To the design office,

We build wheel hubs for light trucks and need a single-row tapered roller bearing for a new hub. Two work against each other in each hub, and our fitters set the end play with the axle nut. We need 200,000 bearings a year.

The axle stands still and the hub turns. The bearing slides on a 2 inch (50.8 mm) axle seat and presses into a 3 1/2 inch (88.9 mm) hub bore, with diameters to ABMA 19.2 class 4. The axle shoulder has a fillet of up to 3.5 mm and the hub shoulder one of up to 1.3 mm. The hub seat is 30 mm long. From axle shoulder to hub shoulder we can give you at most 38 mm, and will machine the hub to your width.

Each bearing carries 15 kN radially and 5 kN of thrust, always the same way. At that load we want a calculated ISO 281 L10 life of 800,000 km, on a wheel that rolls 2.2 m a turn. Axle flex can tilt one ring against the other by 1 mrad. The hub holds the grease and the seal, and brake heat can bring it to 120 °C.

The outer ring goes into the hub on one line and the rest on to the axle on another, so that remainder must stay in one piece when it is picked up.

Our aim is 6 euros each, ex works. The maker will be an ordinary bearing works with press, moulding, grinding, heat treatment, turning, cold-heading and forging shops. It can also buy in castings, sintered parts, tube, bar, strip and plating.

Regards,
Hub purchasing

The designer's answer:

**What the wheel asks of the bearing**

1. **Life sets the rating.** The cup (outer ring) raceway lies at 11° to the axis, as decision 3 explains. The equivalent load is then 0.4 × 15 + 0.4 cot 11° × 5 = 16.3 kN. A life of 800,000 km at 2.2 m a turn is 364 million turns, so the dynamic rating must reach 16.3 × 364^0.3 = 96 kN.

2. **One roller sees about 3.1 kN.** With half the ring loaded, the worst roller carries 4.08 × 15 kN / (20 × cos 11°) = 3.1 kN. This load sizes the contacts.

**Fitting the rollers between axle and hub**

3. **A shallow 11° cup.** Only 19 mm of radius lies between axle and hub bore. At 11° the cup's thin end keeps 2.2 mm of wall outside the raceway line. At 15°, turned about the same middle, it would keep only 1.2 mm, too little to harden and grind round. The shallow angle also suits a load that is mostly radial.

4. **One apex for everything.** The cone (inner ring) raceway lies at 8.5° and the roller axes at 9.75°. Both raceways and all rollers meet at one point on the axis, 224.6 mm above the cone's back face. Surface speeds then agree along the whole roller, and it rolls without scrubbing.

5. **Twenty rollers, 9.1 mm in mean diameter and 23.5 mm long.** They bear on the cone over 21.3 mm. By ISO 281 the rating is 1.1 × 87 × (21.3 cos 11°)^(7/9) × 20^(3/4) × 9.13^(29/27) = 104 kN. About 19 mm of contact would just reach 96 kN, so this leaves a margin. Twenty-two rollers would leave cage bars about 1.5 mm wide at their narrowest, against 2.5 mm now.

6. **A 34 mm bearing with a 27 mm cup.** Filling the permitted 38 mm would add steel for life that nobody asked for. The cup stops 7 mm short of the cone's back face. Carried on to that face, its wall would run out to 0.8 mm.

**Keeping the rollers straight**

7. **A guiding rib on the cone.** The raceway forces differ in direction by 2.5°, so the worst-loaded roller is pushed towards its large end with 3.1 kN × sin 2.5° = 0.14 kN. A rib must take that push. On the cup it would stand behind the rollers' large ends and keep the cup from lifting off, so the rib goes on the cone, about 6 mm wide at its root and 71.5 mm across. This leaves the cup plain inside, free to lift off.

8. **A spherical roller end.** Its radius is 210 mm, 0.95 of the distance to the apex. On a rib face square to an 8.9° line it touches 1.7 mm above the raceway. That is clear of the rib's undercut, which reaches 1.1 mm up, and grease can wedge in around the contact.

9. **Crowned contacts.** A tilt of 1 mrad over 21.3 mm is 21 microns, enough to load a straight roller on its edge. The rollers are therefore crowned by 5 microns over their length, and both raceways by 7.

**A set that must survive being picked up**

10. **A cage, not a full ring of rollers.** Twenty-four rollers would fit without a cage and carry more. But neighbours would rub with their surfaces moving opposite ways, and the set would fall apart in the hand.

11. **Pressed steel for the cage.** Moulded polyamide would spend a long life at the edge of its heat range at 120 °C. Machined brass works against the 6 euro aim. DC01 strip, 1.5 mm thick, stands the heat and stays soft enough to close round the rollers.

12. **Windows narrower than the rollers.** The cage wall lies about 1.8 mm outside the roller axes. Its windows are 9.0 to 8.1 mm wide, for rollers of 9.6 to 8.6 mm, so the rollers cannot leave outwards. The bars' inner edges are coined to 24°, with 0.2 mm of play a side.

13. **A low rib at the cone's small end.** It stands 1.1 mm above the raceway. The rollers can move out by 0.2 / sin 24° = 0.5 mm, so with the cage central the rib still catches them. A seated roller clears this rib by 0.3 mm.

**Corners that let the rings seat**

14. The cone has an R4.5 corner at its back face and the cup an R2 corner at its thick end. Grinding the adjoining faces trims both corners, and what remains must clear the 3.5 and 1.3 mm fillets.

**Making 200,000 sets and four million rollers**

- **Cone:** 100Cr6, forged as a ring, turned from both ends, hardened to 62 HRC and ground on faces, bore, raceway and large rib. A ring cut from tube would start at 71.5 mm all along, though the small end needs only 60.5. The wheels need a relief at each rib.
- **Cup:** the same steel and route, ground on faces, outside and raceway. The forging follows the taper, where tube would waste over 5 mm of wall at the thin end.
- **Rollers:** 100Cr6 wire, cold-headed in a tapered die, tumbled, hardened and ground on flank and large end. Turning four million from bar would waste steel and time. Heading asks for round corners, here 0.9 mm.
- **Cage:** blanked from strip, drawn, pierced and coined. Windows are pierced after drawing so that they keep their shape, and at their narrowest width, so that coining only pushes metal back.
- **Bought in:** steel and rust-preventing oil. There are no fasteners, springs or seals.

**Putting a set together**

1. Take twenty rollers from one size group.
2. Hold the cage with its small ring still rolled open, and lay a roller in each window from inside.
3. Push the cone in from the large end, small end first. The rollers' small ends tip outwards to let the small rib pass.
4. Press the cage shut. Cone, rollers and cage should now hold together as one unit.
5. Check that it spins, lay the cup on, gauge the width, then oil and pack.

**Check against the brief**

- **Life, 800,000 km:** met by calculation. (104 / 16.3)^(10/3) gives about 480 million turns, or over a million km.
- **Width, 38 mm at most:** met, 34 mm.
- **Hub seat, 30 mm:** met, the cup is 27 mm wide.
- **Class 4 diameters:** bore 50.800 to 50.813 mm and outside 88.900 to 88.925 mm are set as grinding limits; to be gauged.
- **Shoulder fillets:** to be gauged. After grinding I expect about 3.6 mm of corner left on the cone against a 3.5 mm fillet, and 1.5 mm on the cup against 1.3. Both margins are thin. They must be worked out at the maker's largest grinding allowance, and a corner that falls short turned larger.
- **Tilt of 1 mrad:** to be tested. I estimate about 1,570 MPa if the contacts share the tilt, but 2,700 MPa at a flank's end if one contact takes it all. The life above assumes aligned rings; life under tilt has to be calculated before release, and may call for deeper crowns.
- **120 °C:** to be tested. The steel cage has no difficulty; the rings must be tempered to hold their size at that heat.
- **Inner set stays together:** not yet shown. With the cage central, I estimate 0.5 mm of rib still behind every roller. A cage pushed aside may free the rollers on one side, but the rib then stands fully behind those opposite. Whether the cone can tilt out there must be settled before release; if it can, the windows need less side play.
- **Separate fitting of the outer ring:** met, the cup lifts off.
- **End play set by the axle nut:** the bearing leaves it free, as no rib ties the cup to the cone. The axle seat's limits are still needed to confirm that the cone slides.
- **200,000 a year:** forging, heading and press tools all suit this volume.
- **6 euros:** not costed. The pressed cage and headed rollers serve it, but the maker must price the whole set before release.

**Trade-offs I accept**

- 34 mm is no catalogue width, so a standard bearing won't replace this one in the same hub.
- Each ring has its own forging. Forging both from one billet would save steel.
- The small rib passes the tipped rollers with only about 0.1 mm to spare, by estimate. The assembly die needs a trial. This one stays open: the opened cage isn't in the model yet, and how far it lets the rollers tip must be worked out before the die is made.

design.py (build123d, millimetres) builds the pieces and their assembly, and ends with product, the parts list, where each made piece names the folder of its shop programs. Its other words: bodies: what moves as one, the first standing still; joints: a tree, each at 0 in the pose drawn; after: joints that move first; loose: taken away before the rest moves; couples: gears, screws, belts and cables; order: each copy with the way it comes from, and how far; show: about six seconds of the product at work; set: formed after fitting; planet: wheels on a carrier; part_of: the larger machine; yearly: how many are made in a year; spec: the ratings, loads, sizes and flows of such a product; turn: leaves its place by turning; aside: pushed off its place meanwhile.

FILE: design.py
"""Single-row tapered roller bearing. Sections are drawn as (radius, height); the cone stands on its back face."""
from math import cos, radians, sin, tan

from build123d import *


BEARING_STEEL, CAGE_STEEL = "bearing steel 100Cr6", "steel DC01"

BORE, BORE_PLUS = 50.8, 0.013  # ABMA 19.2 class 4, on a 2 inch axle seat
OUTSIDE, OUTSIDE_PLUS = 88.9, 0.025  # ABMA 19.2 class 4, in a 3 1/2 inch hub bore
WIDTH = 34  # of the cone, and of the bearing with its cup seated; no catalogue width
CUP_WIDTH = 27
EDGE = 0.3

# Both raceways and all rollers have one apex on the axis, so the rollers roll without scrubbing
CUP_ANGLE = 11
CONE_ANGLE = 8.5
SLANT = 221  # from the apex to the rollers' large ends
RIB_WIDTH = 6  # the large rib at its root; the cup's raceway then runs 1.2 past the rollers' flanks
ROLLER_CROWN, RACEWAY_CROWN = 0.005, 0.007  # drop at the ends of each rolling face, which unloads its edges
PITCH_ANGLE = (CUP_ANGLE + CONE_ANGLE) / 2
ROLLER_ANGLE = (CUP_ANGLE - CONE_ANGLE) / 2
APEX = RIB_WIDTH + SLANT * cos(radians(CONE_ANGLE))

# Cone
SMALL_RIB = 60.5
BORE_RADIUS = 0.8
SHAFT_RADIUS = 4.5  # clears an axle fillet of 3.5 once bore and back face are ground
LARGE_RIB = 71.5
RIB_ANGLE = 8.9  # the rollers' spherical ends touch the large rib 1.7 above the raceway
RIB_GAP = 0.3  # between a seated roller and the small rib
RELIEF_RADIUS = 0.5  # the wheels run out into a relief at each rib, clear of the rollers' corners
RELIEF_DEPTH, RELIEF_BITE = 0.25, 0.05  # at the small rib: into the raceway and into the rib
UNDERCUT_WIDTH, UNDERCUT_HEIGHT, UNDERCUT_RAMP = 1.3, 1.1, 20  # at the large rib: along the raceway, up the rib, its slope

# Cup
HUB_RADIUS = 2  # clears a hub fillet of 1.3 once outside and thick face are ground
THIN_RADIUS = 0.6
MOUTH = 1.5

# Rollers
ROLLERS = 20
ROLLER_LENGTH = 23.5
ROLLER_CORNER = 0.9
END_SPHERE = 0.95 * SLANT
RECESS, RECESS_DEPTH = 4, 0.4  # in the large end

# Cage
SHEET = 1.5
FLANGE_HOLE = 63.5
FLANGE_BEND = 1.5
SETBACK = 1  # the flange lies behind both rings' faces by more than the cage floats
CAGE_RING = 3.5  # width of the large ring
CAGE_ANGLE = PITCH_ANGLE + 0.5  # the wall lies outside the rollers' axes, so its bars keep them in
WINDOW_ANGLE = 48  # between the two coined flanks, which a roller touches in their middle
COINED = 0.3  # where a flank's slope ends, outside the wall's inner face at the window's middle
WINDOW_CORNER = 0.75
SIDE_PLAY, END_PLAY = 0.2, 0.2  # a side in each window

LEAN, HEADING, REACH = 24, 28, 61.9


def ray(angle, along, out=0):
    """The point so far along a line from the apex, and so far outside that line."""
    a = radians(angle)
    return along * sin(a) + out * cos(a), APEX - along * cos(a) + out * sin(a)


def at_height(angle, z, out=0):
    """The point at height z on a line from the apex, or on its parallel so far outside."""
    return (APEX - z) * tan(radians(angle)) + out / cos(radians(angle)), z


def at_radius(angle, along, r):
    """The point at radius r on a face that stands square to a line from the apex."""
    return ray(angle, along, (r - along * sin(radians(angle))) / cos(radians(angle)))


def corners(sketch, *points):
    return [sketch.vertices().sort_by_distance(point)[0] for point in points]


def crowned(start, end, crown):
    """The ends and the middle of a rolling face; its ends drop to the right of the line from start to end."""
    start, end = Vector(start), Vector(end)
    drop = (end - start).normalized().cross(Vector(0, 0, crown))
    return start + drop, (start + end) / 2, end + drop


SMALL_END = SLANT - ROLLER_LENGTH - RIB_GAP
RELIEF_CENTRE = ray(CONE_ANGLE, SMALL_END + RELIEF_RADIUS - RELIEF_BITE, RELIEF_RADIUS - RELIEF_DEPTH)
SMALL_TIP = at_radius(PITCH_ANGLE, SMALL_END, SMALL_RIB / 2)
LARGE_TIP = at_radius(RIB_ANGLE, SLANT, LARGE_RIB / 2)
CONE_RACEWAY = crowned(ray(CONE_ANGLE, SMALL_END), ray(CONE_ANGLE, SLANT - UNDERCUT_WIDTH), RACEWAY_CROWN)
UNDERCUT_LIP = at_radius(RIB_ANGLE, SLANT, ray(CONE_ANGLE, SLANT, UNDERCUT_HEIGHT)[0])
UNDERCUT_ROOT = CONE_RACEWAY[-1].X, UNDERCUT_LIP[1] - (UNDERCUT_LIP[0] - CONE_RACEWAY[-1].X) * tan(radians(UNDERCUT_RAMP))
CUP_SEAT = WIDTH - CUP_WIDTH
CAGE_TOP = WIDTH - SETBACK
CAGE_RIM = ray(CAGE_ANGLE, SLANT + END_PLAY + CAGE_RING)[1]
WINDOW_ENDS = (SLANT + END_PLAY, SLANT - ROLLER_LENGTH - END_PLAY)
PITCH_RADIUS, PITCH_HEIGHT = ray(PITCH_ANGLE, SLANT)
POCKETS = [Rot(Z=360 / ROLLERS * i) * Pos(PITCH_RADIUS, 0, PITCH_HEIGHT) * Rot(Y=-PITCH_ANGLE) for i in range(ROLLERS)]


def make_cone():
    bore_back, bore_face, large_back, small_face = (BORE / 2, 0), (BORE / 2, WIDTH), (LARGE_RIB / 2, 0), (SMALL_RIB / 2, WIDTH)
    with BuildPart() as cone:
        with BuildSketch(Plane.XZ) as section:
            with BuildLine():
                ThreePointArc(*CONE_RACEWAY)
                Polyline(CONE_RACEWAY[-1], UNDERCUT_ROOT, UNDERCUT_LIP, LARGE_TIP, large_back, bore_back, bore_face, small_face, SMALL_TIP, CONE_RACEWAY[0])
            make_face()
            with Locations(RELIEF_CENTRE):
                Circle(RELIEF_RADIUS, mode=Mode.SUBTRACT)
            fillet(corners(section, UNDERCUT_ROOT), RELIEF_RADIUS)
            fillet(corners(section, bore_back), SHAFT_RADIUS)
            fillet(corners(section, bore_face), BORE_RADIUS)
            chamfer(corners(section, large_back, LARGE_TIP, small_face), EDGE)
        revolve(axis=Axis.Z)
    return cone.part


def cup_raceway(z, out=0):
    """The cup's raceway, z above its thin face."""
    return at_height(CUP_ANGLE, CUP_SEAT + z, out)[0], z


CUP_RACEWAY = crowned(cup_raceway(EDGE), cup_raceway(CUP_WIDTH - MOUTH), RACEWAY_CROWN)


def make_cup():
    thin, thick = (OUTSIDE / 2, 0), (OUTSIDE / 2, CUP_WIDTH)
    lip, mouth = (cup_raceway(0)[0] + EDGE, 0), (cup_raceway(CUP_WIDTH)[0] + MOUTH, CUP_WIDTH)
    with BuildPart() as cup:
        with BuildSketch(Plane.XZ) as section:
            with BuildLine():
                ThreePointArc(*CUP_RACEWAY)
                Polyline(CUP_RACEWAY[-1], mouth, thick, thin, lip, CUP_RACEWAY[0])
            make_face()
            fillet(corners(section, thick), HUB_RADIUS)
            fillet(corners(section, thin), THIN_RADIUS)
        revolve(axis=Axis.Z)
    return cup.part


def roller_radius(z):
    return (SLANT - z) * tan(radians(ROLLER_ANGLE))


def roller_end(r):
    """The spherical large end at radius r."""
    return r, r**2 / (2 * END_SPHERE)


ROLLER_FLANK = crowned((roller_radius(ROLLER_LENGTH), ROLLER_LENGTH), roller_end(roller_radius(0)), ROLLER_CROWN)


def make_roller():
    small, _, large = ROLLER_FLANK
    with BuildPart() as roller:
        with BuildSketch(Plane.XZ) as section:
            with BuildLine():
                RadiusArc((0, 0), large, -END_SPHERE)
                ThreePointArc(*ROLLER_FLANK)
                Polyline(small, (0, ROLLER_LENGTH), (0, 0))
            make_face()
            fillet(corners(section, large, small), ROLLER_CORNER)
        revolve(axis=Axis.Z)
        Cone(RECESS / 2, RECESS / 2 - RECESS_DEPTH, RECESS_DEPTH, align=(Align.CENTER, Align.CENTER, Align.MIN), mode=Mode.SUBTRACT)
    return roller.part


def half_window(along, depth=COINED):
    """Half a window's width, so far from the apex and so far outside the wall's inner face; it is pierced at its narrowest."""
    flank = radians(WINDOW_ANGLE / 2)
    out = along * tan(radians(CAGE_ANGLE - PITCH_ANGLE)) + min(depth, COINED)
    return (roller_radius(SLANT - along) + SIDE_PLAY) / cos(flank) - out * tan(flank)


def make_cage():
    inner, outer = at_height(CAGE_ANGLE, CAGE_TOP - SHEET), at_height(CAGE_ANGLE, CAGE_TOP, SHEET)
    rim = [at_height(CAGE_ANGLE, CAGE_RIM, out) for out in (0, SHEET)]
    wall = Plane(Pos(Z=APEX) * Rot(Y=90 - CAGE_ANGLE))
    large, small = WINDOW_ENDS
    with BuildPart() as window:
        for depth in (-SHEET / 2, COINED, 2 * SHEET):
            with BuildSketch(wall.offset(depth)) as outline:
                Polygon(*[(along, side * half_window(along, depth)) for along, side in ((small, -1), (large, -1), (large, 1), (small, 1))], align=None)
                fillet(outline.vertices(), WINDOW_CORNER)
        loft(ruled=True)
    with BuildPart() as cage:
        with BuildSketch(Plane.XZ) as section:
            Polygon(*rim, outer, (FLANGE_HOLE / 2, CAGE_TOP), (FLANGE_HOLE / 2, CAGE_TOP - SHEET), inner, align=None)
            fillet(corners(section, outer), FLANGE_BEND + SHEET)
            fillet(corners(section, inner), FLANGE_BEND)
        revolve(axis=Axis.Z)
        with PolarLocations(0, ROLLERS):
            add(window.part, mode=Mode.SUBTRACT)
    return cage.part


CUP_HEIGHT = (OUTSIDE / 2 - THIN_RADIUS) * sin(radians(LEAN)) + THIN_RADIUS * (1 - cos(radians(LEAN)))
CUP_PLACE = Rot(Z=HEADING) * Pos(REACH, 0, CUP_HEIGHT) * Rot(Y=LEAN)

if __name__ == "__main__":
    roller = make_roller()
    assembly = Compound(children=[
        Location() * make_cone(),  # Cone-1
        Location() * make_cage(),  # Cage-1
        *[pocket * roller for pocket in POCKETS],  # Roller
        CUP_PLACE * make_cup(),  # Cup-1
    ])

LIFT = 15
PIVOT = CUP_HEIGHT - REACH / tan(radians(LEAN))
SEATED = CUP_SEAT - PIVOT - REACH / sin(radians(LEAN))
ROLLER_TURNS = sin(radians(CONE_ANGLE)) / sin(radians(ROLLER_ANGLE))  # 6.8 for one turn of the cage
RIB_PASS = 1  # how far the rollers' small ends tip out in the open cage while the small rib passes them
ROLLER_AT = {f"Roller-{i + 1}": Plane(pocket) for i, pocket in enumerate(POCKETS)}
UP = [0, 0, 1]

product = {
    "name": "Tapered roller bearing",
    "yearly": 200000,
    "part_of": "truck wheel hub",
    "pieces": {
        "Cone": {"folder": "cone", "material": BEARING_STEEL, "finish": "polished steel"},
        "Cup": {"folder": "cup", "material": BEARING_STEEL, "finish": "polished steel"},
        "Roller": {"folder": "roller", "material": BEARING_STEEL, "finish": "polished steel"},
        "Cage": {"folder": "cage", "material": CAGE_STEEL, "finish": "steel", "set": True},
    },
    "bodies": {"cone": ["Cone-1"], "cage": ["Cage-1"], "cup": ["Cup-1"], **{name.lower(): [name] for name in ROLLER_AT}},
    "joints": [
        {"name": "cup", "type": "turn-slide", "on": "cone", "moves": "cup", "at": [0, 0, PIVOT], "axis": UP, "about": -Plane(CUP_PLACE).y_dir,
         "range": {"slide": [SEATED, LIFT], "turn": [0, LEAN]}, "after": {"cup.turn": LEAN}, "loose": True},
        {"name": "cage", "type": "hinge", "on": "cone", "moves": "cage", "at": [0, 0, 0], "axis": UP},
        *[{"name": name.lower(), "type": "hinge", "on": "cage", "moves": name.lower(), "at": at.origin, "axis": at.z_dir} for name, at in ROLLER_AT.items()],
    ],
    "couples": [
        {"follows": "cage", "drive": "roller-1", "ratio": 1 / ROLLER_TURNS, "between": ["Roller-1", "Cone-1"], "friction": True, "planet": True},
        *[{"follows": name.lower(), "drive": "roller-1", "ratio": 1, "between": [name, "Cone-1"], "friction": True, "planet": True} for name in list(ROLLER_AT)[1:]],
    ],
    # Rollers go into the open cage from inside, the cone follows, and the cage is pressed shut; the cup is laid on last
    "order": [
        {"put": ["Cage-1"]},
        *[{"put": [name], "path": [-5 * at.x_dir, [0, 0, -30]]} for name, at in ROLLER_AT.items()],
        {"put": ["Cone-1"], "from": [0, 0, -1], "travel": 90, "aside": {name: RIB_PASS * at.x_dir for name, at in ROLLER_AT.items()}},
        {"put": ["Cup-1"], "from": UP, "travel": 40},
    ],
    "show": [
        {"move": {"cup.slide": LIFT}, "seconds": 0.5},
        {"move": {"cup.turn": LEAN}, "seconds": 0.8},
        {"move": {"roller-1": 360 * ROLLER_TURNS}, "seconds": 3.5, "steady": True},
        {"move": {"cup.slide": SEATED}, "seconds": 1.2},
    ],
    "spec": {"grams": 850, "loads": [{"on": "Cone-1", "newtons": 5000, "way": [0, 0, -1]}, {"on": "Roller-1", "newtons": 3100, "way": -ROLLER_AT["Roller-1"].x_dir}]},
}
